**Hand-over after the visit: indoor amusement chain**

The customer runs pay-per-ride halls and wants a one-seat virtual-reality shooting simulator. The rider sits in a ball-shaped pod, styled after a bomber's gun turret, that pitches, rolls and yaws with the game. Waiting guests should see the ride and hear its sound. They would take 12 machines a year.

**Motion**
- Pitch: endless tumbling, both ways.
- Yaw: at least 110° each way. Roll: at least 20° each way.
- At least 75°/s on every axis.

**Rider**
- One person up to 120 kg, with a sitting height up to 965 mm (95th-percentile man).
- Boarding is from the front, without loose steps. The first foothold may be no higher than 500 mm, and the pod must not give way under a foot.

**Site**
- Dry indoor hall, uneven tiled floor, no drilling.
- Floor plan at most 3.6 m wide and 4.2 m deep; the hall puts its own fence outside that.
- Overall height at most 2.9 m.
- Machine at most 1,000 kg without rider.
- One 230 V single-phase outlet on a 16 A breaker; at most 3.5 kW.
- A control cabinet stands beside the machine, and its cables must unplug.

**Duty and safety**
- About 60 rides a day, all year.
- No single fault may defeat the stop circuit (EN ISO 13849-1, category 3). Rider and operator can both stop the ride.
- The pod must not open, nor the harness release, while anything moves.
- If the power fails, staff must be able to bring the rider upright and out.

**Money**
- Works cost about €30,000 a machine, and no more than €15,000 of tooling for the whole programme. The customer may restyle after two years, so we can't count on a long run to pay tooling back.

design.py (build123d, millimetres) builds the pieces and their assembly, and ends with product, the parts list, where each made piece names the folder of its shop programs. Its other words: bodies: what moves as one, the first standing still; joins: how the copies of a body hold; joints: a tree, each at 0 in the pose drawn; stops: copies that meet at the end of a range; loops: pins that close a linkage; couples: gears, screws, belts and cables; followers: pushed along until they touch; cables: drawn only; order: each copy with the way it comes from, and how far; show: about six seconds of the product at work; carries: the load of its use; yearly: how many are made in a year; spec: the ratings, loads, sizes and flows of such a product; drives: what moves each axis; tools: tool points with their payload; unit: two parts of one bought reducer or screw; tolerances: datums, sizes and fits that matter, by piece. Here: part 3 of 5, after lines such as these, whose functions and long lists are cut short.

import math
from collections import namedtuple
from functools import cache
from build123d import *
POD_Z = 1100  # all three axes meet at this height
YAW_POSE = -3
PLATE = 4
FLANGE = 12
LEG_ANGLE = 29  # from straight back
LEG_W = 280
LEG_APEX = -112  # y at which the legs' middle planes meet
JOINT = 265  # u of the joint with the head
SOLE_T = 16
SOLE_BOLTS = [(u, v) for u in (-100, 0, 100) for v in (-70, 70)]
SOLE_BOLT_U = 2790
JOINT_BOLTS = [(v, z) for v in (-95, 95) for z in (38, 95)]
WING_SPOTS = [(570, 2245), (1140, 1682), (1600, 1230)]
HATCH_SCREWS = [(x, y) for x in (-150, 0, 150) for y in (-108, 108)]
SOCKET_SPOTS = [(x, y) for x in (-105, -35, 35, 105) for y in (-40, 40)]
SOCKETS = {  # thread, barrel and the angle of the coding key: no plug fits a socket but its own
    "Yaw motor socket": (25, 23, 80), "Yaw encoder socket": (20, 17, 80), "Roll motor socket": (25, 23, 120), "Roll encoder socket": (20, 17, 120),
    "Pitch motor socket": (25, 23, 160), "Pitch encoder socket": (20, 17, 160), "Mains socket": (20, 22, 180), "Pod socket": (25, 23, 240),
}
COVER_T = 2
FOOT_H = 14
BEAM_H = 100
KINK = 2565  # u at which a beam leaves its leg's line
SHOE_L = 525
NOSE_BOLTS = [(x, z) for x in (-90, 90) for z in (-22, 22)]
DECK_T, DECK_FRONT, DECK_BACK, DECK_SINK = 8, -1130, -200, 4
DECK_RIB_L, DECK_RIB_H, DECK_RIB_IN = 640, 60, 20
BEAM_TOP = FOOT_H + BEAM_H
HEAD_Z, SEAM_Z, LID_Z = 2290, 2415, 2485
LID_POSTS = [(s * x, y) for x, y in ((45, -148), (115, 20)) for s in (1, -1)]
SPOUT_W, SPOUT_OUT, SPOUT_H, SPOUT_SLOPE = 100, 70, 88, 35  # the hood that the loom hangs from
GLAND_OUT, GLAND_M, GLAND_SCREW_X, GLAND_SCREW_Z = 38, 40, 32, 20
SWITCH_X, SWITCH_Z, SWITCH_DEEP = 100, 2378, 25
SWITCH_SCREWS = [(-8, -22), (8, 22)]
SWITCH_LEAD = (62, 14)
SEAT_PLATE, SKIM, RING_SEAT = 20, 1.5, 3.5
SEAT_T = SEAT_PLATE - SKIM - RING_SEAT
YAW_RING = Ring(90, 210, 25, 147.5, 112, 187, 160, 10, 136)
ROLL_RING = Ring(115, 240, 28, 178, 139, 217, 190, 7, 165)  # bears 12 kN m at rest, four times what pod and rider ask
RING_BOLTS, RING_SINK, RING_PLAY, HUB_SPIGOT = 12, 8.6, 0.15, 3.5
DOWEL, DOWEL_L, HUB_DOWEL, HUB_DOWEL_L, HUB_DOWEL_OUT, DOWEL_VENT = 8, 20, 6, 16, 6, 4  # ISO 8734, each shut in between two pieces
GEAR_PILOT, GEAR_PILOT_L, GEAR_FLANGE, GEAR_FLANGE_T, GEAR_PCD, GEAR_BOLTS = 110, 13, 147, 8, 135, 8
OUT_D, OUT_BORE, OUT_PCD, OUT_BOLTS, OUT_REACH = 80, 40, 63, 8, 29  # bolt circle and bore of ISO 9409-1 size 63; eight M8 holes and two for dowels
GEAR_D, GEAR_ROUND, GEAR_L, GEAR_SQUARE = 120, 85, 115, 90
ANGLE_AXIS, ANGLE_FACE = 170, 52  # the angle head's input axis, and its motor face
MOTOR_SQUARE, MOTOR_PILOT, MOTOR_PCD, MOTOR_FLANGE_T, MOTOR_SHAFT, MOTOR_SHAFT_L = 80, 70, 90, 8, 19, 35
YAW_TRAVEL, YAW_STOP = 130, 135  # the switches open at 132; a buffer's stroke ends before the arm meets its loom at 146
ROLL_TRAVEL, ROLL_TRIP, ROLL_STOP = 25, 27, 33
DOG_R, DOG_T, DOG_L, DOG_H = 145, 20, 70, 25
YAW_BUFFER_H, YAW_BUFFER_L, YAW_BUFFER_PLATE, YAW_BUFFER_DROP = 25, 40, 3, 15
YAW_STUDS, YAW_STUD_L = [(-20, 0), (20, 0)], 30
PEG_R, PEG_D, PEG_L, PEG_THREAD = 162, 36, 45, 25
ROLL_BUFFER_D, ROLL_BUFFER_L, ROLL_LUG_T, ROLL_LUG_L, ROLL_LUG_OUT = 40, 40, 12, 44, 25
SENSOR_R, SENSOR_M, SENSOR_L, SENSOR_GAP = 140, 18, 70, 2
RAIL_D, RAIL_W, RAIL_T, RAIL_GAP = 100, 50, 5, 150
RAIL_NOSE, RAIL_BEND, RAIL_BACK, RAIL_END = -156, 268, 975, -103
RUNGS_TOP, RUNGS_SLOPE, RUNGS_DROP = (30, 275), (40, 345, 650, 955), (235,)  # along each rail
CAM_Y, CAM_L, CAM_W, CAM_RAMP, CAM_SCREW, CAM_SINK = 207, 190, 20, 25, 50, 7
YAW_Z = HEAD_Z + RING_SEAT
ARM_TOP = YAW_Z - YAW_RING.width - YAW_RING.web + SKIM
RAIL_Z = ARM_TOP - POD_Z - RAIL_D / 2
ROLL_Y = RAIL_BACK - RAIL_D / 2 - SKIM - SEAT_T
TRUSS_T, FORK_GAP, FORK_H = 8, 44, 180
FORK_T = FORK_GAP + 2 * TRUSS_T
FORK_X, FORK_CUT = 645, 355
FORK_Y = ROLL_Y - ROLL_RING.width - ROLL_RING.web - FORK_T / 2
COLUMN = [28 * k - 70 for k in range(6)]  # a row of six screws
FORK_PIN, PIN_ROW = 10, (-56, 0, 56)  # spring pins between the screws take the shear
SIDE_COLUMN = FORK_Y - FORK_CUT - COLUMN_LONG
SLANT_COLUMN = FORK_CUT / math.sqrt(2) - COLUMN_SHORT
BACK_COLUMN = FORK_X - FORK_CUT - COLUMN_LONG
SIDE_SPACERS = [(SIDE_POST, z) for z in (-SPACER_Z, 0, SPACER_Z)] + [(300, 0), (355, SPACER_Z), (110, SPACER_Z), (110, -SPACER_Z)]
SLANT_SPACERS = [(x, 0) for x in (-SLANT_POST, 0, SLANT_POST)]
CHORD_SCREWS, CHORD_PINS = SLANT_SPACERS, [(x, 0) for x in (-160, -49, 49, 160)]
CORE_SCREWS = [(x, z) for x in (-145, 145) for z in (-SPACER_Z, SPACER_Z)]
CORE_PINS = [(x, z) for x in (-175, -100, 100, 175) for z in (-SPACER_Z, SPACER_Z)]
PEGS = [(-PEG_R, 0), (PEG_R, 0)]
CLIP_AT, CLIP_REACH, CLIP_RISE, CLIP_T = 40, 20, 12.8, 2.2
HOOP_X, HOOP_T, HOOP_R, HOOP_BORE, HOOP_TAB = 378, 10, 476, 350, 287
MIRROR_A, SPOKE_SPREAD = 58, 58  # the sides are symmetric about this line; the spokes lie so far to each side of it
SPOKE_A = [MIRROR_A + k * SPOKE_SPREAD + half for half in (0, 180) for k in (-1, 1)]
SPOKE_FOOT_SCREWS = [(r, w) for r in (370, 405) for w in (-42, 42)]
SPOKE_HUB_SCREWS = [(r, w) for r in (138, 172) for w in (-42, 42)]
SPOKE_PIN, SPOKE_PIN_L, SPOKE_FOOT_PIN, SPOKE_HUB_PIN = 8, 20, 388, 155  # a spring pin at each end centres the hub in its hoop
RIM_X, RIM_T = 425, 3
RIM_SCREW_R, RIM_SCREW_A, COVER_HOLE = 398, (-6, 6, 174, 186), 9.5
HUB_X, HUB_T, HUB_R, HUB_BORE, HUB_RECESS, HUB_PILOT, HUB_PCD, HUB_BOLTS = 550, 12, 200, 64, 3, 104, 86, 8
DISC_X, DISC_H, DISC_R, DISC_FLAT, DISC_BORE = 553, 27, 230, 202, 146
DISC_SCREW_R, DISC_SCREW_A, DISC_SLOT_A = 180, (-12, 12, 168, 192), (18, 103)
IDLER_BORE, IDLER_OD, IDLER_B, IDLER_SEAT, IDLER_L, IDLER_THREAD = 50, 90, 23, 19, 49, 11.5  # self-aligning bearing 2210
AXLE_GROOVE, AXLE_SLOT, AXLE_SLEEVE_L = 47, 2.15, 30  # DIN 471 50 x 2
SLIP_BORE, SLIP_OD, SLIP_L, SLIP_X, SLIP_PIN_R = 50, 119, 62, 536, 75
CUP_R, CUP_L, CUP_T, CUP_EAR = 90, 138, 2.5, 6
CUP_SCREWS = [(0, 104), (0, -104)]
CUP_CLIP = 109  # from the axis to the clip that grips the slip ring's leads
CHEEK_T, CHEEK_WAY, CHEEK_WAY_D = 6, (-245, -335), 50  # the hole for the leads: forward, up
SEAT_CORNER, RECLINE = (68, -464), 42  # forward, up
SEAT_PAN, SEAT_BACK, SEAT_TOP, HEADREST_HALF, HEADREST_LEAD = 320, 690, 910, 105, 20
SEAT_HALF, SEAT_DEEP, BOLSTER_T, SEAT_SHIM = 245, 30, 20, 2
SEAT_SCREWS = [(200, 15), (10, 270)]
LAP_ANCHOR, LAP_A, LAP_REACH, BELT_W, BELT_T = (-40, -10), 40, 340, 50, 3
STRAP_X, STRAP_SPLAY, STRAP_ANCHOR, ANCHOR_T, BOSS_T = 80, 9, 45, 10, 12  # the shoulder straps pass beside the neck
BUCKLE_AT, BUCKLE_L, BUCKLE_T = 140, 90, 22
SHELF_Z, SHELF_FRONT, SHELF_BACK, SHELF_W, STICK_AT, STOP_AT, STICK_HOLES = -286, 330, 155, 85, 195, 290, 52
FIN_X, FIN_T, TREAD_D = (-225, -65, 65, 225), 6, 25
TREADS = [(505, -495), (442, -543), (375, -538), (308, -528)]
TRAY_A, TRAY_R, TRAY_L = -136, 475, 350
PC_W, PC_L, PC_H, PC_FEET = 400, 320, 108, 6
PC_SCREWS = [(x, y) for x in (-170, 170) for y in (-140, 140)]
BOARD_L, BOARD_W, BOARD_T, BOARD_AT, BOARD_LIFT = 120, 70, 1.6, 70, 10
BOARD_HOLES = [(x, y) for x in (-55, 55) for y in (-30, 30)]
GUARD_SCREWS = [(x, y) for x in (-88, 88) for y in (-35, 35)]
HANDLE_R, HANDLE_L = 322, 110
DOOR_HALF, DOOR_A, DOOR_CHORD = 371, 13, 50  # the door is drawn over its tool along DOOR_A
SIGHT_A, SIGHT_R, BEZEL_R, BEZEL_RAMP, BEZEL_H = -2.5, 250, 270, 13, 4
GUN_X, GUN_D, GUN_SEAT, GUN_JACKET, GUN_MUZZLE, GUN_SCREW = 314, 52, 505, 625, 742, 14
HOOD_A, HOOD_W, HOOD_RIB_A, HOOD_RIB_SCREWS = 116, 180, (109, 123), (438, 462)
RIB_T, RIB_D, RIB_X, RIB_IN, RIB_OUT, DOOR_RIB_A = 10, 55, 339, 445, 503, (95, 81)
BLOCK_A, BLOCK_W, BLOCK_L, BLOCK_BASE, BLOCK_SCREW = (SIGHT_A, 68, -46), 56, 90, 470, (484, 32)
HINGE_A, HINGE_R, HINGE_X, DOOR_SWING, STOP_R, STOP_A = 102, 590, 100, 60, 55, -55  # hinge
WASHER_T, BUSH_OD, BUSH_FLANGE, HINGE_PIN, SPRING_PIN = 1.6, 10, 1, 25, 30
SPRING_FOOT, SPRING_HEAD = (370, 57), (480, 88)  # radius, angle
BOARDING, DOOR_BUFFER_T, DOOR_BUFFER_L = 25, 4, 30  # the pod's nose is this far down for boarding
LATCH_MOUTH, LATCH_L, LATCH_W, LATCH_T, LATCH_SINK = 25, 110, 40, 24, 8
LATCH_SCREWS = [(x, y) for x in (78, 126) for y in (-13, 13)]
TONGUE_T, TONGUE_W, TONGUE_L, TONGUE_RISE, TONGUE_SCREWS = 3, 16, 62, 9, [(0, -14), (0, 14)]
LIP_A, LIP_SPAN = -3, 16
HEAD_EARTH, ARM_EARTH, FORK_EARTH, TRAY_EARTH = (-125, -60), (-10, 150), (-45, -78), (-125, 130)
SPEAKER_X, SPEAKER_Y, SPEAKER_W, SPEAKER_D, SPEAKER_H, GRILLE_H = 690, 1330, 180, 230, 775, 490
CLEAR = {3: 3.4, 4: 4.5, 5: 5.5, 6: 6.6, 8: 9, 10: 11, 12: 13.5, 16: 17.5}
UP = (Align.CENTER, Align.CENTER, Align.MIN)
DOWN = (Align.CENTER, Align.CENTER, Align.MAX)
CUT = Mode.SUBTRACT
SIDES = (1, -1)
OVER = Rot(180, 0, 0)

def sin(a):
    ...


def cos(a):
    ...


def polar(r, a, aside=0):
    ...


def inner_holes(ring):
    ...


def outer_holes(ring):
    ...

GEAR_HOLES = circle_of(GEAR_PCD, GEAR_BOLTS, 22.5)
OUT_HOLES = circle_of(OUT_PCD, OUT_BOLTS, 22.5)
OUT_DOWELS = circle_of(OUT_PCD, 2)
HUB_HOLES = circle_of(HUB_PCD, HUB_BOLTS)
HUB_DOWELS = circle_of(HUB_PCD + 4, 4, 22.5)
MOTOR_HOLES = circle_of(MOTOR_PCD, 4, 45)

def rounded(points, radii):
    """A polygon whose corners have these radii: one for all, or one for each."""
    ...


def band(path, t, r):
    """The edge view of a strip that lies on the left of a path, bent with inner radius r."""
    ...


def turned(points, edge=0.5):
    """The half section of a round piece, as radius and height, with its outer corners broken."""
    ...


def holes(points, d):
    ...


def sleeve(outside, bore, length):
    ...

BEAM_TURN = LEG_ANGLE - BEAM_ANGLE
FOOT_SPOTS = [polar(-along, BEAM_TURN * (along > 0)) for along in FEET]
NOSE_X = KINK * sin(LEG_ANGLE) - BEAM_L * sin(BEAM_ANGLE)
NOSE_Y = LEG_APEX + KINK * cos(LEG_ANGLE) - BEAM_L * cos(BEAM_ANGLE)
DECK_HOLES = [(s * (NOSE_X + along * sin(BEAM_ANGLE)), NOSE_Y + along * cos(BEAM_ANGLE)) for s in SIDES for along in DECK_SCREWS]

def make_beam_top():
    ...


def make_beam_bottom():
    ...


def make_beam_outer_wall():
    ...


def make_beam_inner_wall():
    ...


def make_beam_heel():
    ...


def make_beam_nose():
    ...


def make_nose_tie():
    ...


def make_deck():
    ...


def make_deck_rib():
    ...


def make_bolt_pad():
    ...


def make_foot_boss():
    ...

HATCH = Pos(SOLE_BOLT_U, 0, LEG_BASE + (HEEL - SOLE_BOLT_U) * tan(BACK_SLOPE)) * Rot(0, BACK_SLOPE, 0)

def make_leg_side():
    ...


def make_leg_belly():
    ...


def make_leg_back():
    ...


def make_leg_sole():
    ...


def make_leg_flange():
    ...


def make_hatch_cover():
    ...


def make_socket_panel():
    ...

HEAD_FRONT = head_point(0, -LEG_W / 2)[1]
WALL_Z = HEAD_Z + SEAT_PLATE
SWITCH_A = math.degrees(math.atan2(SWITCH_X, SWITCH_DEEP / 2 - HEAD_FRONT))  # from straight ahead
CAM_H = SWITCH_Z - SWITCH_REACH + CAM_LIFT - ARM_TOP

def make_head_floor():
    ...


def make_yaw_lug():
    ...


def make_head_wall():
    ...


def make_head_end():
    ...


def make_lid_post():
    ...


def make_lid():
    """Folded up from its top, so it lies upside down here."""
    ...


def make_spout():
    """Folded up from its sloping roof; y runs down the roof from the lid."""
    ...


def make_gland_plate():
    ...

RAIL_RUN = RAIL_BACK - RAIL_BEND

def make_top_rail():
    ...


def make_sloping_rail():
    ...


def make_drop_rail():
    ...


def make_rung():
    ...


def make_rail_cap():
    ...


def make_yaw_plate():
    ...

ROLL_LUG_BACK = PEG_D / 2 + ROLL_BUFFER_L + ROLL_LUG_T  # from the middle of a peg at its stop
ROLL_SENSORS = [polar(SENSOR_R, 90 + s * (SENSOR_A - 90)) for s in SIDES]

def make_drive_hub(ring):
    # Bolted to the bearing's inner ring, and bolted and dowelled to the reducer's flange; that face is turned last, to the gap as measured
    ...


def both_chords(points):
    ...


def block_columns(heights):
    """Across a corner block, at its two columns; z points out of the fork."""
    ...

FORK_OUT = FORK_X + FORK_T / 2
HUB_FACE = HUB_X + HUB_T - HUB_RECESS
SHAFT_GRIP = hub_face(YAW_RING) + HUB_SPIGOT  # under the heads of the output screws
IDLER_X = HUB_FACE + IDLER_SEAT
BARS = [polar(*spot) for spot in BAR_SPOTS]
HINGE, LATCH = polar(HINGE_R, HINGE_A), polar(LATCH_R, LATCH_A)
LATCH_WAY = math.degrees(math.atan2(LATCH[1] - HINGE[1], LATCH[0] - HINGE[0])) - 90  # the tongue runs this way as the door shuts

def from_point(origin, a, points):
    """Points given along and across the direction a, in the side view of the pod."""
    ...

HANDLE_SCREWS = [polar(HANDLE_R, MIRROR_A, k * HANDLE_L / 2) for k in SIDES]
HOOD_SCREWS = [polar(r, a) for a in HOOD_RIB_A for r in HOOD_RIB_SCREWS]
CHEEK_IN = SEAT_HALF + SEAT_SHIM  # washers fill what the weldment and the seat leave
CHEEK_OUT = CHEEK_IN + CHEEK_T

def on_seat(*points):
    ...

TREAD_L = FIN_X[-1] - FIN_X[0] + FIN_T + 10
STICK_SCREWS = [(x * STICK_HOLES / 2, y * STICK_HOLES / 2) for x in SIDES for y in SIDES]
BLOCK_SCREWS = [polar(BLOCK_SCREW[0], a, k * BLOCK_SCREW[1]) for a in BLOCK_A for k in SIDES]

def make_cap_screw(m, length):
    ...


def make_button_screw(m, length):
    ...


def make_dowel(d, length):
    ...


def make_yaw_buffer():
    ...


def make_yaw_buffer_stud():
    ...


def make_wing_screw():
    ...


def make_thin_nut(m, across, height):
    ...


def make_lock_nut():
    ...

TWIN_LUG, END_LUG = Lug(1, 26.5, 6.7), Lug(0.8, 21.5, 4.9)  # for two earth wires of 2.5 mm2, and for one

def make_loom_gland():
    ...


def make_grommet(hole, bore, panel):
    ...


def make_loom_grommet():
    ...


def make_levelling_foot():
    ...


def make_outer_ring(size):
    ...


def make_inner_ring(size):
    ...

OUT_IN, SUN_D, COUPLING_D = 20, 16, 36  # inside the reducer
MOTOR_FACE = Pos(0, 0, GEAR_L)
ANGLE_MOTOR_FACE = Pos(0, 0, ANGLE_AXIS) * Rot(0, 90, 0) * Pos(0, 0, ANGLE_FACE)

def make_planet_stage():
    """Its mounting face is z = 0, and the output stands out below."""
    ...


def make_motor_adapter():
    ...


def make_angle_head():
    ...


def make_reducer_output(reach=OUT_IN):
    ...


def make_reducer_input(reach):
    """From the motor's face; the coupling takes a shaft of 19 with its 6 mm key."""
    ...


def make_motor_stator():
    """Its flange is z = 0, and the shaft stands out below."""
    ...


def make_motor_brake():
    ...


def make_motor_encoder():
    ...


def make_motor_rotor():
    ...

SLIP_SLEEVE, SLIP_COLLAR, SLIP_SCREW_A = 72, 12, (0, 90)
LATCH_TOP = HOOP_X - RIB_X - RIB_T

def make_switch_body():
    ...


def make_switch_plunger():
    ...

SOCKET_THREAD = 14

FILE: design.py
@cache
def make_panel_socket(m, barrel, coding):
    r = barrel / 2
    with BuildPart() as socket:
        revolve(turned([(0, -SOCKET_THREAD), (m / 2, -SOCKET_THREAD), (m / 2, 0), (m / 2 + 3.5, 0), (m / 2 + 3.5, 3), (r, 3), (r, 22), (r - 2, 22), (r - 2, 8), (0, 8)]), Axis.Z)
        with Locations(*[Rot(0, 0, a) * Pos(0, r - 2.5, 8) for a in (0, coding)]):  # its keys
            Box(2, 2.5, 12, align=UP)
    return socket.part


STOP_TRAVEL, STOP_DEEP = 5, 47


@cache
def make_stop_body():
    with BuildPart() as body:
        revolve(turned([(0, -13), (11, -13), (11, 0), (14.75, 0), (14.75, 11), (9.1, 11), (9.1, 5), (0, 5)]), Axis.Z)
    return body.part


@cache
def make_stop_head():
    with BuildPart() as head:
        with Locations((0, 0, 20)):
            Cylinder(20, 19, align=UP)
        fillet(head.edges().group_by(Axis.Z)[-1], 9.5)
        with Locations((0, 0, 5 + STOP_TRAVEL)):
            Cylinder(9, 12, align=UP)
    return head.part


@cache
def make_stop_nut():
    return sleeve(29, 22, 6)


@cache
def make_stop_contacts():
    with BuildPart() as contacts:
        with Locations((0, 0, -13)):
            Box(29.5, 29.5, 6, align=DOWN)
        with Locations((-5, 0, -19), (5, 0, -19)):
            Box(9.7, 38, STOP_DEEP - 19, align=DOWN)
    return contacts.part


STICK_FLANGE, STICK_DEEP, STICK_PIVOT = 4, 45, 8


@cache
def make_stick_base():
    with BuildPart() as base:
        with BuildSketch():
            RectangleRounded(STICK_HOLES + 12, STICK_HOLES + 12, 6)
            holes(STICK_SCREWS, CLEAR[4])
        extrude(amount=STICK_FLANGE)
        Cylinder(25, STICK_DEEP, align=DOWN)
        Cone(26, 20, STICK_PIVOT + 7, align=UP)
        with Locations((0, 0, STICK_PIVOT)):
            Sphere(15.05, mode=CUT)
    return base.part


@cache
def make_stick_grip():
    with BuildPart() as grip:
        with BuildSketch(Plane.XZ):
            with BuildLine():
                Polyline((0, 150), (0, 0), (6, 0), (6, 34), (20, 38))
                Spline((20, 38), (15, 55), (17, 90), (15, 118), (19, 136), (0, 150), tangents=((0, 1), (-1, 0)))
            make_face()
        revolve(axis=Axis.Z)
        Sphere(15)
        with Locations((0, -17, 118)):  # the trigger
            Box(10, 10, 22)
    return grip.part


@cache
def make_grab_handle():
    with BuildPart() as handle:
        with BuildLine(Plane.YZ):
            FilletPolyline((-HANDLE_L / 2, 0), (-HANDLE_L / 2, 42), (HANDLE_L / 2, 42), (HANDLE_L / 2, 0), radius=20)
        with BuildSketch():
            with Locations((0, -HANDLE_L / 2)):
                Circle(9)
        sweep()
        with Locations(*[(0, s * HANDLE_L / 2) for s in SIDES]):
            Cylinder(8 / 2, 18, align=UP, mode=CUT)
    return handle.part


LAP_PLANE = Plane((*LAP_ANCHOR, 0), x_dir=(0, 0, 1), z_dir=polar(1, LAP_A + 90))
LAP_X = CHEEK_OUT + BOSS_T
STRAP_BAR = from_point((0, 0), -RECLINE, [(BARS[-1][0] - SEAT_CORNER[0], BARS[-1][1] - SEAT_CORNER[1])])[0]  # the last cross tube, from the seat's corner
STRAP_U, STRAP_V = STRAP_BAR[0] + STRAP_ANCHOR, STRAP_BAR[1] + BOSS_T
STRAP_EYES = [Plane((STRAP_U, STRAP_V - BOSS_T / 2, s * STRAP_X), z_dir=(0, 1, 0)).location for s in SIDES]
LAP_EYES = [Plane((*LAP_ANCHOR, s * LAP_X), z_dir=(0, 0, s)).location for s in SIDES]
BUCKLE = LAP_PLANE.location * Pos(LAP_X + BUCKLE_T / 2 - 1, BUCKLE_AT)


@cache
def make_seat():
    """x runs along the pan and y up the back."""
    with BuildPart() as seat:
        extrude(band([(SEAT_PAN, 0), (0, 0), (0, SEAT_BACK)], SEAT_DEEP, 60), SEAT_HALF, both=True)
        extrude(rounded([(0, SEAT_BACK), (HEADREST_LEAD, SEAT_TOP), (HEADREST_LEAD - SEAT_DEEP, SEAT_TOP), (-SEAT_DEEP, SEAT_BACK)], [0, 12, 12, 0]), HEADREST_HALF, both=True)
        for s in SIDES:  # bolsters
            with BuildSketch(Plane.XY.offset(s * SEAT_HALF)):
                add(rounded([(300, -5), (280, 70), (120, 110), (60, 200), (50, 480), (-5, 560), (-5, -5)], [0, 30, 60, 90, 40, 0, 60]))
            extrude(amount=-s * BOLSTER_T)
        with BuildSketch(Plane.YZ):  # slots for the shoulder straps
            with Locations(*[(STRAP_V, s * STRAP_X) for s in SIDES]):
                SlotOverall(BELT_W + 26, 26, rotation=90)
        extrude(amount=-SEAT_DEEP, mode=CUT)
        with Locations(*[(*p, s * (SEAT_HALF - 9)) for p in SEAT_SCREWS for s in SIDES]):
            Cylinder(8 / 2, 18, mode=CUT)
    return seat.part


@cache
def make_harness():
    waist = from_point(LAP_ANCHOR, LAP_A, [(LAP_REACH - 50, 0)])[0]
    shoulder = [(u, v - STRAP_V) for u, v in (waist, (235, 400), (185, 590), (100, STRAP_V + 20), (20, STRAP_V + 1), (STRAP_U - 18, STRAP_V + 1))]
    with BuildPart() as harness:
        with BuildSketch(LAP_PLANE):
            add(band([(-LAP_X, -18), (-LAP_X, LAP_REACH - 65), (0, LAP_REACH + 5), (LAP_X, LAP_REACH - 65), (LAP_X, -18)], BELT_T, 90))
        extrude(amount=BELT_W / 2, both=True)
        for s in SIDES:
            extrude(Pos(0, STRAP_V, s * STRAP_X) * Rot(-s * STRAP_SPLAY, 0, 0) * band(shoulder, BELT_T, 35), BELT_W / 2, both=True)
        with Locations(BUCKLE):
            Box(BUCKLE_T, BUCKLE_L, BELT_W + 6)
        with Locations(*LAP_EYES, *STRAP_EYES):
            Cylinder(15, ANCHOR_T, align=UP)
            Cylinder(CLEAR[10] / 2, ANCHOR_T, align=UP, mode=CUT)
    return harness.part


@cache
def make_computer():
    with BuildPart() as computer:
        with Locations((0, 0, PC_FEET)):
            Box(PC_W, PC_L, PC_H, align=UP)
        fillet(computer.edges().filter_by(Axis.X), 6)
        with Locations(*PC_SCREWS):
            Cylinder(12, PC_FEET, align=UP)
            Cylinder(5 / 2, 15, align=UP, mode=CUT)
        for s in SIDES:  # vents, and the recess for its sockets
            with BuildSketch(Plane.YZ.offset(s * PC_W / 2)):
                with Locations((-70, PC_FEET + PC_H / 2)):
                    with GridLocations(14, 0, 9, 1):
                        SlotOverall(76, 7, rotation=90)
                with Locations((75, PC_FEET + PC_H / 2)):
                    RectangleRounded(130, 60, 4)
            extrude(amount=-s * 4, mode=CUT)
    return computer.part


@cache
def make_speaker():
    with BuildPart() as cabinet:
        Box(SPEAKER_W, SPEAKER_D, SPEAKER_H, align=UP)
        fillet(cabinet.edges().filter_by(Axis.Z), 4)
    return cabinet.part


@cache
def make_speaker_grille():
    with BuildPart() as grille:
        with BuildSketch(Plane.XZ.offset(SPEAKER_D / 2)):
            with Locations((0, SPEAKER_H - 8 - GRILLE_H / 2)):
                RectangleRounded(SPEAKER_W - 10, GRILLE_H, 10)
        extrude(amount=12)
        chamfer(grille.faces().sort_by(Axis.Y)[0].edges(), 4)
    return grille.part


# ---------------------------------------------------------------- where the copies stand; right side first


def frame(origin, x, z):
    return Plane(origin, x_dir=x, z_dir=z).location


def where(place, x=0, y=0, z=0):
    return (place * Pos(x, y, z)).position


def pattern(places, points, z=0, turn=Rot(0, 0, 0)):
    return [place * Pos(*point, z) * turn for place in places for point in points]


POSE = Rot(0, 0, YAW_POSE)
CENTRE = POSE * Pos(0, 0, POD_Z)


def ray(a, s=1):
    """z points out from the pod's centre at the angle a, and x to the side s."""
    return CENTRE * Rot(90 - a, 0, 0) * Rot(0, 0, 90 - 90 * s)


def flat(x):
    """A side view of the pod: x forward, y up, z to the left."""
    return CENTRE * frame((x, 0, 0), (0, -1, 0), (-1, 0, 0))


def side_plates(x, t):
    return [flat(x + t), flat(-x)]


def across(x, points, way=1):
    """On both sides of the pod, with z outward, or inward."""
    return [CENTRE * frame((s * x, -forward, up), (0, 1, 0), (s * way, 0, 0)) for s in SIDES for forward, up in points]


def caps(x):
    return [CENTRE * frame((s * x, 0, 0), (0, -cos(MIRROR_A), sin(MIRROR_A)), (s, 0, 0)) for s in SIDES]


def lugs(x):
    return [ray(HINGE_A) * Pos(s * (x + RIB_T / 2) - RIB_T / 2, 0, HINGE_R) * Plane.YZ.location for s in SIDES]


def rail_at(k, x):
    y, z = ((RAIL_NOSE, RAIL_Z), (RAIL_BEND, RAIL_Z), (RAIL_BACK, RAIL_Z - RAIL_RUN))[k]
    return CENTRE * frame((x, y, z), (0, cos(45 * k), -sin(45 * k)), (1, 0, 0))


def inward(place):
    """1 if z points into the fork here, and -1 if out of it."""
    return 1 if Plane(place).z_dir.dot(CENTRE.position - place.position) > 0 else -1


def truss_plates(runs):
    """The inner plates, then the outer ones."""
    return [run * Pos(0, 0, way * inward(run) * (FORK_T - TRUSS_T) / 2 - TRUSS_T / 2) for way in SIDES for run in runs]


def inline(x, y, z, way):
    """A plug in a cable that runs this way."""
    return frame((x, y, z), (1, 0, 0), way)


UPRIGHT = Plane.XZ.location
LEGS = [Pos(0, LEG_APEX) * Rot(0, 0, 90 - s * LEG_ANGLE) for s in SIDES]
BEAMS = [leg * Pos(KINK, 0, FOOT_H + BEAM_H / 2) * Rot(90 - 90 * s, 0, 0) for s, leg in zip(SIDES, LEGS)]
FOOT_PLACES = [leg * Pos(KINK + u, s * v, FOOT_H) * Rot(0, 0, s * BEAM_TURN * (u < 0)) for s, leg in zip(SIDES, LEGS) for u, v in FOOT_SPOTS]
NOSES = [Pos(s * NOSE_X, NOSE_Y, FOOT_H + BEAM_H / 2) * UPRIGHT for s in SIDES]
SOLES = [leg * Pos(SOLE_BOLT_U, 0, BEAM_TOP) for leg in LEGS]
JOINTS = [leg * frame((JOINT, 0, HEAD_Z), (0, 1, 0), (1, 0, 0)) for leg in LEGS]
HATCHES = [leg * HATCH for leg in LEGS]
SWITCHES = [Pos(s * SWITCH_X, HEAD_FRONT, SWITCH_Z) * UPRIGHT for s in SIDES]
GLAND = Pos(0, HEAD_FRONT - GLAND_OUT, LID_Z - SPOUT_H)

YAW, ROLL = Pos(0, 0, YAW_Z), CENTRE * Pos(0, ROLL_Y) * Rot(-90, 0, 0)
SEATS, OUTPUTS = [YAW, ROLL], [YAW * POSE, ROLL]
TIPS = [CENTRE * frame((s * FORK_OUT, 0, 0), (0, 1, 0), (s, 0, 0)) for s in SIDES]
REDUCERS = [seat * Pos(0, 0, SEAT_T) for seat in SEATS] + TIPS[:1]
MOTORS = [reducer * MOTOR_FACE for reducer in REDUCERS[:2]] + [TIPS[0] * ANGLE_MOTOR_FACE * Rot(0, 0, 180)]
RINGS = (YAW_RING, ROLL_RING)
HUBS = [seat * Pos(0, 0, -ring.width - ring.web) for seat, ring in zip(OUTPUTS, RINGS)]
FLANGES = [seat * Pos(0, 0, SEAT_T) for seat in OUTPUTS] + caps(FORK_OUT)[:1]
YAW_LUGS = [Rot(0, 0, s * YAW_STOP) * frame((-s * (DOG_T / 2 + YAW_BUFFER_L), DOG_R, HEAD_Z), (0, s, 0), (s, 0, 0)) for s in SIDES]
YAW_BUFFERS = pattern(YAW_LUGS, [(0, -YAW_BUFFER_DROP)])
ROLL_LUGS = [ROLL * Rot(0, 0, 90 + s * (ROLL_STOP - 90)) * Pos(PEG_R, s * (ROLL_LUG_BACK - ROLL_LUG_T), ROLL_BUFFER_D / 2 - ROLL_LUG_OUT - RING_SEAT) * Rot(s * 90, 0, 0) for s in SIDES]
SENSORS = pattern([ROLL], ROLL_SENSORS, SENSOR_GAP - ROLL_RING.width - ROLL_RING.web)
RAIL_X = [s * (RAIL_GAP + RAIL_W) / 2 for s in SIDES]
RAIL_CAPS = [CENTRE * Pos(x, RAIL_NOSE, RAIL_Z) * UPRIGHT for x in RAIL_X] + [CENTRE * Pos(x, RAIL_BACK, RAIL_END) * OVER for x in RAIL_X]
CAM = POSE * Pos(0, CAM_Y, ARM_TOP)

SIDE_RUNS = [CENTRE * frame((s * FORK_X, 0, 0), (0, 1, 0), (1, 0, 0)) for s in SIDES]
SLANT_RUNS = [CENTRE * frame((s * (FORK_X - FORK_CUT / 2), FORK_Y - FORK_CUT / 2, 0), (-s, 1, 0), (1, s, 0)) for s in SIDES]
BACK_RUN = [CENTRE * Pos(0, FORK_Y) * UPRIGHT]
CHORDS = pattern(SLANT_RUNS, both_chords([(0, 0)]))
SPACERS = pattern(SLANT_RUNS, SLANT_SPACERS) + pattern(SIDE_RUNS, SIDE_SPACERS)
RUN_POSTS = pattern(BACK_RUN, CORE_SCREWS) + pattern(CHORDS, CHORD_SCREWS) + SPACERS
RUN_COLUMNS = (pattern(BACK_RUN, [(s * BACK_COLUMN, z) for s in SIDES for z in COLUMN]) + pattern(SLANT_RUNS, [(s * SLANT_COLUMN, z) for s in SIDES for z in COLUMN])
               + pattern(SIDE_RUNS, [(SIDE_COLUMN, z) for z in COLUMN]))
CORNERS = [(s * (FORK_X - FORK_CUT), FORK_Y, 90 - 90 * s, s > 0) for s in SIDES] + [(s * FORK_X, FORK_Y - FORK_CUT, 90, s < 0) for s in SIDES]  # x, y, heading, upside down
BLOCKS = [CENTRE * Pos(x, y) * Rot(0, 0, heading) * Rot(180 * over, 0, 0) for x, y, heading, over in CORNERS]
CLIPS = [CENTRE * Pos(x, y, -FORK_H / 2) * Rot(0, 0, heading) * Pos(-CLIP_AT, 0) * OVER * Rot(0, 0, 90 if over else -90) * Pos(-CLIP_REACH, 0) for x, y, heading, over in CORNERS]

SLIP, CUP = (caps(x)[1] * OVER for x in (SLIP_X, HUB_X))
CLIPS.append(CUP * Pos(-CUP_CLIP, 0) * Rot(0, 0, 90))
TRAY = ray(TRAY_A) * Pos(0, 0, TRAY_R)
BOARD_SEAT = TRAY * Pos(0, BOARD_AT) * Rot(0, 180, 0)
BOARD = BOARD_SEAT * Pos(0, 0, BOARD_LIFT)
SEAT = flat(0) * Pos(*SEAT_CORNER) * Rot(0, 0, RECLINE)
SHELF_X = CHEEK_OUT + SHELF_W / 2
STICKS = [CENTRE * Pos(s * SHELF_X, -STICK_AT, SHELF_Z + PLATE / 2) for s in SIDES]
STOPS = [CENTRE * Pos(s * SHELF_X, -STOP_AT, SHELF_Z + PLATE / 2) for s in SIDES]
HOOD_LUG_X, DOOR_LUG_X = HINGE_X - RIB_T, HINGE_X + WASHER_T + 0.2 + BUSH_FLANGE
DOOR_STOPS = [lug * Pos(*polar(STOP_R, STOP_A), RIB_T * (s < 0)) * Rot(90 + 90 * s, 0, 0) for s, lug in zip(SIDES, lugs(DOOR_LUG_X))]
BOW_OUT, HOOP_OUT = RIB_X + RIB_T, HOOP_X + HOOP_T
LATCHES = [CENTRE * frame((s * BOW_OUT, -LATCH[0], LATCH[1]), (0, -cos(LATCH_WAY), sin(LATCH_WAY)), (s, 0, 0)) for s in SIDES]
SPRING_X = (BOW_OUT + HOOP_X) / 2
SPRING_ENDS = polar(*SPRING_HEAD), polar(*SPRING_FOOT)
SPRING_SHUT = math.dist(*SPRING_ENDS)
SPRINGS = [flat(s * SPRING_X) * frame(SPRING_ENDS[0], Vector(SPRING_ENDS[1]) - Vector(SPRING_ENDS[0]), (0, 0, 1)) for s in SIDES]
SPRING_PINS = across(RIB_X, SPRING_ENDS[:1]) + across(HOOP_OUT, SPRING_ENDS[1:], -1)
PINS = across(HOOD_LUG_X, [HINGE]) + SPRING_PINS
GUNS = [ray(SIGHT_A, s) * Pos(GUN_X, 0, GUN_SEAT) for s in SIDES]
SPEAKERS = [Pos(s * SPEAKER_X, SPEAKER_Y) for s in SIDES]
EARTH_STUDS = [HATCHES[1] * OVER * Rot(0, 0, 180), TRAY * Pos(*TRAY_EARTH) * OVER * Rot(0, 0, 180)]  # through the socket panel and the tray
EARTH_SCREWS = [Pos(*HEAD_EARTH, WALL_Z) * Rot(0, 0, 90), ROLL * Pos(*ARM_EARTH, SEAT_T + SKIM) * Rot(0, 0, 125), BACK_RUN[0] * Pos(*FORK_EARTH, FORK_T / 2) * Rot(0, 0, -90)]
SOCKET_AT = dict(zip(SOCKETS, pattern(HATCHES[1:], SOCKET_SPOTS, COVER_T)))
HEAD_PLUGS = [inline(x, -25, z, (0, -4, 1)) for z in (2400, 2378, 2356) for x in (-78, -100)]  # the arm's loom parts from the leg's here
ROLL_PLUGS = [CENTRE * inline(-55, 978, -233, (0, 0, -1)), CENTRE * inline(-15, 1000, -304, (0, 1, 1))]
PITCH_PLUGS = [CENTRE * inline(700, 335, -25, (0, -2, -1)), CENTRE * inline(652, 360, -110, (0, -1, 0))]
SLIP_PLUGS = [CENTRE * inline(s * 13 - FORK_X, 335, -110, (0, -1, 0)) for s in SIDES]

AT = {
    "Beam bottom": [beam * Pos(0, 0, s * (PLATE - BEAM_H) / 2) for s, beam in zip(SIDES, BEAMS)],
    "Beam top": [beam * Pos(0, 0, s * (BEAM_H - PLATE) / 2) for s, beam in zip(SIDES, BEAMS)],
    "Beam outer wall": BEAMS,
    "Beam inner wall": BEAMS,
    "Beam heel": [beam * frame((SHOE_L - PLATE, 0, 0), (0, 1, 0), (1, 0, 0)) for beam in BEAMS],
    "Beam nose": NOSES,
    "Bolt pad": [sole * Pos(0, 0, -PLATE - SOLE_T) for sole in SOLES],
    "Foot boss": [foot * Pos(0, 0, PLATE) for foot in FOOT_PLACES],
    "Levelling foot": FOOT_PLACES,
    "Nose tie": [Pos(0, NOSE_Y - FLANGE, FOOT_H + BEAM_H / 2) * UPRIGHT],
    "Nose bolt": pattern(NOSES, NOSE_BOLTS, 2 * FLANGE),
    "Deck": [Pos(0, 0, BEAM_TOP)],
    "Deck rib": [Pos(0, DECK_BACK - DECK_RIB_IN, BEAM_TOP)],
    "Deck screw": [Pos(*p, BEAM_TOP + DECK_T - DECK_SINK) for p in DECK_HOLES],
    "Leg sole": SOLES,
    "Leg side": [leg * Pos(0, v) * UPRIGHT for leg in LEGS for v in (LEG_W / 2, PLATE - LEG_W / 2)],
    "Leg belly": LEGS,
    "Leg back": LEGS,
    "Leg flange": JOINTS,
    "Sole bolt": pattern(SOLES, SOLE_BOLTS, SOLE_T),
    "Hatch cover": HATCHES[:1],
    "Socket panel": HATCHES[1:],
    "Hatch screw": pattern(HATCHES, HATCH_SCREWS, COVER_T),
    **{name: [place] for name, place in SOCKET_AT.items()},
    "Socket nut": [place * Pos(0, 0, -COVER_T) * OVER for name, place in SOCKET_AT.items() if SOCKETS[name][0] == 25],
    "Small socket nut": [place * Pos(0, 0, -COVER_T) * OVER for name, place in SOCKET_AT.items() if SOCKETS[name][0] == 20],
    "Wing screw": [leg * Pos(u, -s * LEG_W / 2, z) * Rot(s * 90, 0, 0) for s, leg, spots in zip(SIDES, LEGS, (WING_SPOTS, WING_SPOTS[-1:])) for u, z in spots],
    "Head floor": [YAW],
    "Head wall": [Pos(0, 0, WALL_Z)],
    "Head end": [leg * frame((JOINT - FLANGE / 2, 0, HEAD_Z), (0, s, 0), (s, 0, 0)) for s, leg in zip(SIDES, LEGS)],
    "Lid post": [Pos(*post, WALL_Z) for post in LID_POSTS],
    "Yaw lug": YAW_LUGS,
    "Yaw buffer": YAW_BUFFERS,
    "Yaw buffer stud": YAW_BUFFERS,
    "Yaw buffer nut": pattern(YAW_BUFFERS, YAW_STUDS, -DOG_T, OVER),

    "Joint bolt": pattern(JOINTS, JOINT_BOLTS, -FLANGE, OVER),
    "Lid": [Pos(0, 0, LID_Z) * Rot(0, 180, 0)],
    "Spout": [frame((0, HEAD_FRONT, LID_Z), (1, 0, 0), (0, sin(SPOUT_SLOPE), -cos(SPOUT_SLOPE)))],
    "Gland plate": [Pos(0, HEAD_FRONT - SPOUT_OUT + COVER_T, LID_Z - SPOUT_H)],
    "Gland screw": [Pos(s * GLAND_SCREW_X, HEAD_FRONT - SPOUT_OUT, LID_Z - SPOUT_H + GLAND_SCREW_Z) * UPRIGHT for s in SIDES],
    "Loom gland": [GLAND],
    "Gland nut": [GLAND * Pos(0, 0, COVER_T)],
    "Grommet": [switch * Pos(s * (SWITCH_LEAD[0] - SWITCH_X), SWITCH_LEAD[1], -PLATE) for s, switch in zip(SIDES, SWITCHES)],
    "Lid screw": [Pos(*post, LID_Z) for post in LID_POSTS],
    "Limit switch": SWITCHES,
    "Limit switch plunger": [switch * Pos(0, 0, SWITCH_DEEP / 2) * Rot(0, s * SWITCH_A, 0) * Pos(0, 0, -SWITCH_DEEP / 2) for s, switch in zip(SIDES, SWITCHES)],  # the rollers run along the cam
    "Switch screw": pattern(SWITCHES, SWITCH_SCREWS, SWITCH_DEEP),
    "Bearing outer ring": [YAW * OVER],
    "Bearing inner ring": [OUTPUTS[0] * OVER],
    "Outer ring screw": pattern([YAW], outer_holes(YAW_RING), RING_SINK - YAW_RING.width, OVER),
    "Drive hub": HUBS[:1],
    "Roll bearing outer ring": [ROLL * OVER],
    "Roll bearing inner ring": [ROLL * OVER],
    "Roll bearing screw": pattern([ROLL], outer_holes(ROLL_RING), RING_SINK - ROLL_RING.width, OVER),
    "Roll hub": HUBS[1:],
    "Output dowel": pattern(FLANGES, OUT_DOWELS, -OUT_REACH),
    "Output screw": pattern(FLANGES, OUT_HOLES, -OUT_REACH - SHAFT_GRIP, OVER),
    "Reducer case": REDUCERS[:2],
    "Reducer adapter": REDUCERS[:2],
    "Reducer output": FLANGES[:2],
    "Reducer input": MOTORS[:2],
    "Reducer screw": pattern(REDUCERS[:2], GEAR_HOLES, GEAR_FLANGE_T),
    "Angle reducer case": TIPS[:1],
    "Angle reducer head": TIPS[:1],
    "Angle reducer output": FLANGES[2:],
    "Angle reducer input": MOTORS[2:],
    "Servo stator": MOTORS,
    "Servo brake": MOTORS,
    "Servo rotor": MOTORS,
    "Yaw servo encoder": MOTORS[:1],
    "Servo encoder": MOTORS[1:],
    "Motor screw": pattern(MOTORS, MOTOR_HOLES, MOTOR_FLANGE_T),
    "Top rail": [rail_at(0, x) for x in RAIL_X],
    "Sloping rail": [rail_at(1, x) for x in RAIL_X],
    "Drop rail": [rail_at(2, x) for x in RAIL_X],
    "Rung": [rail_at(k, 0) * Pos(along, 0) for k, row in enumerate((RUNGS_TOP, RUNGS_SLOPE, RUNGS_DROP)) for along in row],
    "Rail cap": RAIL_CAPS,
    "Loom grommet": RAIL_CAPS[1::2],
    "Yaw plate": [POSE * Pos(0, 0, ARM_TOP - SEAT_PLATE)],
    "Yaw dog": [POSE * frame((0, DOG_R, ARM_TOP + DOG_H / 2), (0, 1, 0), (1, 0, 0))],
    "Roll plate": [ROLL],
    "Roll lug": ROLL_LUGS,
    "Roll buffer": ROLL_LUGS,
    "Roll buffer stud": ROLL_LUGS,
    "Roll sensor": SENSORS,
    "Sensor nut": pattern([ROLL], ROLL_SENSORS, -RING_SEAT, OVER) + pattern([ROLL], ROLL_SENSORS, SEAT_T + SKIM),
    "Yaw cam": [CAM],
    "Cam screw": [CAM * Pos(s * CAM_SCREW, 0, CAM_H - CAM_SINK) for s in SIDES],
    "Arm screw": pattern(HUBS[:1], inner_holes(YAW_RING), SKIM - SEAT_PLATE, OVER),
    "Back truss": truss_plates(BACK_RUN),
    "Slant truss": truss_plates(SLANT_RUNS),
    "Side truss": truss_plates(SIDE_RUNS),
    "Corner block": BLOCKS,
    "Fork pin": [block * spot * Pos(0, 0, FORK_T / 2) * Rot(0, 0, 90) for block in BLOCKS for spot in block_columns(PIN_ROW)],  # slots in the line of the load
    "Back core": BACK_RUN,
    "Core pin": pattern(BACK_RUN, CORE_PINS, FORK_T / 2),
    "Chord": CHORDS,
    "Chord pin": pattern(CHORDS, CHORD_PINS, FORK_T / 2, Rot(0, 0, 90)),
    "Spacer": SPACERS,
    "Drive tip ring": SIDE_RUNS[:1],
    "Idler tip ring": [SIDE_RUNS[1] * OVER],
    "Fork screw": [spot * Rot(90 - 90 * way * inward(spot), 0, 0) * Pos(0, 0, FORK_T / 2) for way in SIDES for spot in RUN_COLUMNS + RUN_POSTS],
    "Inner tip screw": pattern(TIPS, GEAR_HOLES, -FORK_T, OVER),
    "Outer tip screw": pattern(TIPS, GEAR_HOLES, GEAR_FLANGE_T),
    "Roll washer": pattern(BACK_RUN, inner_holes(ROLL_RING), FORK_T / 2),
    "Roll screw": pattern(BACK_RUN, inner_holes(ROLL_RING), FORK_T / 2 + WASHER_T),
    "Roll peg": pattern(BACK_RUN, PEGS, -FORK_T / 2, OVER),
    "Peg screw": pattern(BACK_RUN, PEGS, FORK_T / 2),
    "Cable clip": CLIPS,
    "Clip screw": pattern(CLIPS, [(CLIP_REACH, 0)], CLIP_T),
    "Stub axle": TIPS[1:],
    "Axle sleeve": caps(IDLER_X - AXLE_SLEEVE_L)[1:],
    "Axle clip": [caps(IDLER_X - AXLE_SLEEVE_L)[1] * OVER],
    "Pitch shaft": caps(HUB_FACE)[:1],
    "Hub dowel": pattern(caps(HUB_FACE)[:1], HUB_DOWELS, HUB_DOWEL_L / 2 - HUB_DOWEL_OUT),
    "Idler housing": caps(HUB_FACE)[1:],
    "Idler outer ring": caps(IDLER_X)[1:],
    "Idler inner ring": caps(IDLER_X)[1:],
    "Circlip": caps(IDLER_X + IDLER_B)[1:],
    "Hub washer": pattern(caps(HUB_X), HUB_HOLES, 0, OVER),
    "Hub screw": pattern(caps(HUB_X), HUB_HOLES, -WASHER_T, OVER),
    "Slip ring housing": [SLIP],
    "Slip ring sleeve": [SLIP],
    "Slip ring screw": [SLIP * Pos(0, 0, SLIP_L + SLIP_COLLAR / 2) * Rot(0, 0, a) * Rot(0, 90, 0) * Pos(0, 0, SLIP_BORE / 2 - 0.02 + 8) for a in SLIP_SCREW_A],
    "Torque pin": pattern(caps(HUB_X)[1:], [(SLIP_PIN_R, 0)], 0, OVER),
    "Slip ring cup": [CUP],
    "Cup screw": pattern([CUP], CUP_SCREWS, CUP_EAR),
    "Cross tube": pattern([flat(0)], BARS),
    "Tube plug": across(HOOP_X, BARS),
    "Seat cheek": side_plates(CHEEK_IN, CHEEK_T),
    "Cheek grommet": across(CHEEK_IN, [CHEEK_WAY]),
    "Door buffer": across(RIB_X + (RIB_T - DOOR_BUFFER_L) / 2, BARS[:1]),
    "Footrest fin": [flat(x) for x in FIN_X],
    "Tread": pattern([flat(0)], TREADS),
    "Stick shelf": [CENTRE * frame((s * CHEEK_OUT, 0, SHELF_Z), (0, -1, 0), (0, 0, s)) for s in SIDES],
    "Strap tab": [flat(s * STRAP_X) * frame(BARS[-1], (0, 0, 1), polar(1, RECLINE + 90)) for s in SIDES],
    "Lap boss": across(CHEEK_OUT, on_seat(LAP_ANCHOR)),
    "Tread cap": across(TREAD_L / 2, TREADS),
    "Tray": [TRAY],
    "Hoop": side_plates(HOOP_X, HOOP_T),
    "Tube bolt": across(HOOP_OUT, BARS),
    "Spoke": [ray(a, s) * UPRIGHT for s in SIDES for a in SPOKE_A],
    "Spoke foot screw": across(HOOP_X, [polar(r, a, w) for a in SPOKE_A for r, w in SPOKE_FOOT_SCREWS], -1),
    "Hub plate": caps(HUB_X),
    "Spoke hub screw": across(HUB_X + HUB_T, [polar(r, a, w) for a in SPOKE_A for r, w in SPOKE_HUB_SCREWS]),
    "Spoke foot pin": across(HOOP_X, [polar(SPOKE_FOOT_PIN, a) for a in SPOKE_A], -1),
    "Spoke hub pin": across(HUB_X + HUB_T, [polar(SPOKE_HUB_PIN, a) for a in SPOKE_A]),
    "Rim cover": caps(HOOP_X),
    "Cover sleeve": pattern(caps(HOOP_OUT), [polar(RIM_SCREW_R, a) for a in RIM_SCREW_A]),
    "Cover screw": pattern(caps(RIM_X), [polar(RIM_SCREW_R, a) for a in RIM_SCREW_A]),
    "Hub disc": caps(DISC_X),
    "Disc sleeve": pattern(caps(HUB_X + HUB_T), [polar(DISC_SCREW_R, a) for a in DISC_SCREW_A]),
    "Disc screw": pattern(caps(DISC_X + DISC_H), [polar(DISC_SCREW_R, a) for a in DISC_SCREW_A]),
    "Grab handle": [flat(s * HOOP_X) * Rot(0, 0, MIRROR_A) * Pos(HANDLE_R, 0) * Rot(90 - 90 * s, 0, 0) for s in SIDES],
    "Handle screw": across(HOOP_OUT, HANDLE_SCREWS),
    "Seat": [SEAT],
    "Seat washer": across(SEAT_HALF, on_seat(*SEAT_SCREWS)),
    "Seat screw": across(CHEEK_OUT, on_seat(*SEAT_SCREWS)),
    "Harness": [SEAT],
    "Anchor bolt": [SEAT * eye * Pos(0, 0, ANCHOR_T) for eye in LAP_EYES + STRAP_EYES],
    "Computer": [TRAY * Pos(0, 0, PLATE)],
    "Computer screw": pattern([TRAY], PC_SCREWS, 0, OVER),
    "Standoff": pattern([BOARD_SEAT], BOARD_HOLES),
    "Pod board": [BOARD],
    "Board screw": pattern([BOARD], BOARD_HOLES, BOARD_T),
    "Board guard": [BOARD_SEAT],
    "Guard screw": pattern([BOARD_SEAT], GUARD_SCREWS, COVER_T),
    "Joystick base": STICKS,
    "Joystick grip": [stick * Pos(0, 0, STICK_PIVOT) for stick in STICKS],
    "Joystick screw": pattern(STICKS, STICK_SCREWS, STICK_FLANGE),
    "Stop button": STOPS,
    "Stop button head": STOPS,
    "Stop button nut": [stop * Pos(0, 0, -PLATE) * OVER for stop in STOPS],
    "Stop button contacts": STOPS,
    "Latch body": LATCHES,
    "Latch plunger": LATCHES,
    "Latch screw": pattern(LATCHES, LATCH_SCREWS, LATCH_TOP - LATCH_T + LATCH_SINK, OVER),
    "Hood": [ray(HOOD_A)],
    "Hood rib": [ray(a) * UPRIGHT for a in HOOD_RIB_A],
    "Hood lug": lugs(HOOD_LUG_X),
    "Rib bridge": [ray(sum(ribs) / 2) * Pos(s * (x + RIB_T / 2), 0) * Plane.YZ.location for ribs, x in ((HOOD_RIB_A, HOOD_LUG_X), (DOOR_RIB_A, DOOR_LUG_X)) for s in SIDES],
    "Hood screw": across(HOOP_OUT, HOOD_SCREWS),
    "Hinge washer": across(HINGE_X, [HINGE]) + across(HOOD_LUG_X + HINGE_PIN - WASHER_T, [HINGE]),
    "Hinge bush": across(DOOR_LUG_X, [HINGE], -1),
    "Hinge screw": PINS[:2],
    "Pin washer": [pin * OVER for pin in PINS],
    "Pin nut": [pin * OVER * Pos(0, 0, WASHER_T) for pin in PINS],
    "Door shell": [ray(DOOR_A)],
    "Door rib": [ray(a) * UPRIGHT for a in DOOR_RIB_A],
    "Door bow": side_plates(RIB_X, RIB_T),
    "Door lug": lugs(DOOR_LUG_X),
    "Door stop screw": DOOR_STOPS,
    "Door stop nut": [stop * Pos(0, 0, -RIB_T) * OVER for stop in DOOR_STOPS],
    "Shell block": [ray(a, s) for s in SIDES for a in BLOCK_A],
    "Block screw": across(BOW_OUT, BLOCK_SCREWS),
    "Door lip": [ray(LIP_A, s) * UPRIGHT for s in SIDES],
    "Gun": GUNS,
    "Gun screw": pattern(GUNS, [(0, k * GUN_SCREW) for k in SIDES], BLOCK_BASE - GUN_SEAT, OVER),
    "Latch tongue": LATCHES,
    "Tongue screw": pattern(LATCHES, TONGUE_SCREWS, TONGUE_T),
    "Gas spring tube": SPRINGS,
    "Gas spring rod": [spring * Pos(SPRING_SHUT, 0) * Rot(0, 0, 180) for spring in SPRINGS],
    "Spring sleeve": across(BOW_OUT, SPRING_ENDS[:1]) + across(HOOP_X, SPRING_ENDS[1:], -1),
    "Spring screw": SPRING_PINS,
    "Earth lug": EARTH_STUDS[:1] + EARTH_SCREWS[:2],
    "End earth lug": EARTH_SCREWS[2:] + EARTH_STUDS[1:],
    "Earth stud": [stud * Pos(0, 0, -t) * OVER for stud, t in zip(EARTH_STUDS, (COVER_T, PLATE))],
    "Earth nut": [stud * Pos(0, 0, lug.t) for stud, lug in zip(EARTH_STUDS, (TWIN_LUG, END_LUG))],
    "Earth screw": [screw * Pos(0, 0, lug.t) for screw, lug in zip(EARTH_SCREWS, (TWIN_LUG, TWIN_LUG, END_LUG))],
    "Inline plug": HEAD_PLUGS + ROLL_PLUGS + PITCH_PLUGS + SLIP_PLUGS,
    "Speaker": SPEAKERS,
    "Speaker grille": SPEAKERS,
}

if __name__ == "__main__":
    assembly = Compound(children=[
        *[place * make_beam_bottom() for place in AT["Beam bottom"]],  # Beam bottom
        *[place * make_beam_top() for place in AT["Beam top"]],  # Beam top
        *[place * make_beam_outer_wall() for place in AT["Beam outer wall"]],  # Beam outer wall
        *[place * make_beam_inner_wall() for place in AT["Beam inner wall"]],  # Beam inner wall
        *[place * make_beam_heel() for place in AT["Beam heel"]],  # Beam heel
        *[place * make_beam_nose() for place in AT["Beam nose"]],  # Beam nose
        *[place * make_bolt_pad() for place in AT["Bolt pad"]],  # Bolt pad
        *[place * make_foot_boss() for place in AT["Foot boss"]],  # Foot boss
        *[place * make_levelling_foot() for place in AT["Levelling foot"]],  # Levelling foot
        *[place * make_nose_tie() for place in AT["Nose tie"]],  # Nose tie
        *[place * make_cap_screw(12, 25) for place in AT["Nose bolt"]],  # Nose bolt
        *[place * make_deck() for place in AT["Deck"]],  # Deck
        *[place * make_deck_rib() for place in AT["Deck rib"]],  # Deck rib
        *[place * make_button_screw(4, 8) for place in AT["Deck screw"]],  # Deck screw
        *[place * make_leg_sole() for place in AT["Leg sole"]],  # Leg sole
        *[place * make_leg_side() for place in AT["Leg side"]],  # Leg side
        *[place * make_leg_belly() for place in AT["Leg belly"]],  # Leg belly
        *[place * make_leg_back() for place in AT["Leg back"]],  # Leg back
        *[place * make_leg_flange() for place in AT["Leg flange"]],  # Leg flange
        *[place * make_cap_screw(16, 40) for place in AT["Sole bolt"]],  # Sole bolt
        *[place * make_hatch_cover() for place in AT["Hatch cover"]],  # Hatch cover
        *[place * make_socket_panel() for place in AT["Socket panel"]],  # Socket panel
        *[place * make_button_screw(4, 6) for place in AT["Hatch screw"]],  # Hatch screw
        *[place * make_panel_socket(*SOCKETS["Yaw motor socket"]) for place in AT["Yaw motor socket"]],  # Yaw motor socket
        *[place * make_panel_socket(*SOCKETS["Yaw encoder socket"]) for place in AT["Yaw encoder socket"]],  # Yaw encoder socket
        *[place * make_panel_socket(*SOCKETS["Roll motor socket"]) for place in AT["Roll motor socket"]],  # Roll motor socket
        *[place * make_panel_socket(*SOCKETS["Roll encoder socket"]) for place in AT["Roll encoder socket"]],  # Roll encoder socket
        *[place * make_panel_socket(*SOCKETS["Pitch motor socket"]) for place in AT["Pitch motor socket"]],  # Pitch motor socket
        *[place * make_panel_socket(*SOCKETS["Pitch encoder socket"]) for place in AT["Pitch encoder socket"]],  # Pitch encoder socket
        *[place * make_panel_socket(*SOCKETS["Mains socket"]) for place in AT["Mains socket"]],  # Mains socket
        *[place * make_panel_socket(*SOCKETS["Pod socket"]) for place in AT["Pod socket"]],  # Pod socket
        *[place * make_thin_nut(25, 30, 5) for place in AT["Socket nut"]],  # Socket nut
        *[place * make_thin_nut(20, 24, 4) for place in AT["Small socket nut"]],  # Small socket nut
        *[place * make_wing_screw() for place in AT["Wing screw"]],  # Wing screw
        *[place * make_head_floor() for place in AT["Head floor"]],  # Head floor
        *[place * make_head_wall() for place in AT["Head wall"]],  # Head wall
        *[place * make_head_end() for place in AT["Head end"]],  # Head end
        *[place * make_lid_post() for place in AT["Lid post"]],  # Lid post
        *[place * make_yaw_lug() for place in AT["Yaw lug"]],  # Yaw lug
        *[place * make_yaw_buffer() for place in AT["Yaw buffer"]],  # Yaw buffer
        *[place * make_yaw_buffer_stud() for place in AT["Yaw buffer stud"]],  # Yaw buffer stud
        *[place * make_lock_nut() for place in AT["Yaw buffer nut"]],  # Yaw buffer nut
        *[place * make_cap_screw(12, 25) for place in AT["Joint bolt"]],  # Joint bolt
        *[place * make_lid() for place in AT["Lid"]],  # Lid
        *[place * make_spout() for place in AT["Spout"]],  # Spout
        *[place * make_gland_plate() for place in AT["Gland plate"]],  # Gland plate
        *[place * make_button_screw(4, 6) for place in AT["Gland screw"]],  # Gland screw
        *[place * make_loom_gland() for place in AT["Loom gland"]],  # Loom gland
        *[place * make_thin_nut(GLAND_M, 46, 6) for place in AT["Gland nut"]],  # Gland nut
        *[place * make_grommet(10, 4.4, PLATE) for place in AT["Grommet"]],  # Grommet
        *[place * make_button_screw(6, 12) for place in AT["Lid screw"]],  # Lid screw
        *[place * make_switch_body() for place in AT["Limit switch"]],  # Limit switch
        *[place * make_switch_plunger() for place in AT["Limit switch plunger"]],  # Limit switch plunger
        *[place * make_cap_screw(4, 30) for place in AT["Switch screw"]],  # Switch screw
        *[place * make_outer_ring(YAW_RING) for place in AT["Bearing outer ring"]],  # Bearing outer ring
        *[place * make_inner_ring(YAW_RING) for place in AT["Bearing inner ring"]],  # Bearing inner ring
        *[place * make_cap_screw(8, 30) for place in AT["Outer ring screw"]],  # Outer ring screw
        *[place * make_drive_hub(YAW_RING) for place in AT["Drive hub"]],  # Drive hub
        *[place * make_outer_ring(ROLL_RING) for place in AT["Roll bearing outer ring"]],  # Roll bearing outer ring
        *[place * make_inner_ring(ROLL_RING) for place in AT["Roll bearing inner ring"]],  # Roll bearing inner ring
        *[place * make_cap_screw(8, 35) for place in AT["Roll bearing screw"]],  # Roll bearing screw
        *[place * make_drive_hub(ROLL_RING) for place in AT["Roll hub"]],  # Roll hub
        *[place * make_dowel(DOWEL, DOWEL_L) for place in AT["Output dowel"]],  # Output dowel
        *[place * make_cap_screw(8, 40) for place in AT["Output screw"]],  # Output screw
        *[place * make_planet_stage() for place in AT["Reducer case"]],  # Reducer case
        *[place * make_motor_adapter() for place in AT["Reducer adapter"]],  # Reducer adapter
        *[place * make_reducer_output() for place in AT["Reducer output"]],  # Reducer output
        *[place * make_reducer_input(GEAR_L - OUT_IN - 0.5) for place in AT["Reducer input"]],  # Reducer input
        *[place * make_cap_screw(6, 20) for place in AT["Reducer screw"]],  # Reducer screw
        *[place * make_planet_stage() for place in AT["Angle reducer case"]],  # Angle reducer case
        *[place * make_angle_head() for place in AT["Angle reducer head"]],  # Angle reducer head
        *[place * make_reducer_output(ANGLE_AXIS - SUN_D / 2 - 0.5) for place in AT["Angle reducer output"]],  # Angle reducer output
        *[place * make_reducer_input(ANGLE_FACE + SUN_D / 2) for place in AT["Angle reducer input"]],  # Angle reducer input
        *[place * make_motor_stator() for place in AT["Servo stator"]],  # Servo stator
        *[place * make_motor_brake() for place in AT["Servo brake"]],  # Servo brake
        *[place * make_motor_rotor() for place in AT["Servo rotor"]],  # Servo rotor
        *[place * make_motor_encoder() for place in AT["Yaw servo encoder"]],  # Yaw servo encoder
        *[place * make_motor_encoder() for place in AT["Servo encoder"]],  # Servo encoder
        *[place * make_cap_screw(6, 20) for place in AT["Motor screw"]],  # Motor screw
        *[place * make_top_rail() for place in AT["Top rail"]],  # Top rail
        *[place * make_sloping_rail() for place in AT["Sloping rail"]],  # Sloping rail
        *[place * make_drop_rail() for place in AT["Drop rail"]],  # Drop rail
        *[place * make_rung() for place in AT["Rung"]],  # Rung
        *[place * make_rail_cap() for place in AT["Rail cap"]],  # Rail cap
        *[place * make_loom_grommet() for place in AT["Loom grommet"]],  # Loom grommet
        *[place * make_yaw_plate() for place in AT["Yaw plate"]],  # Yaw plate
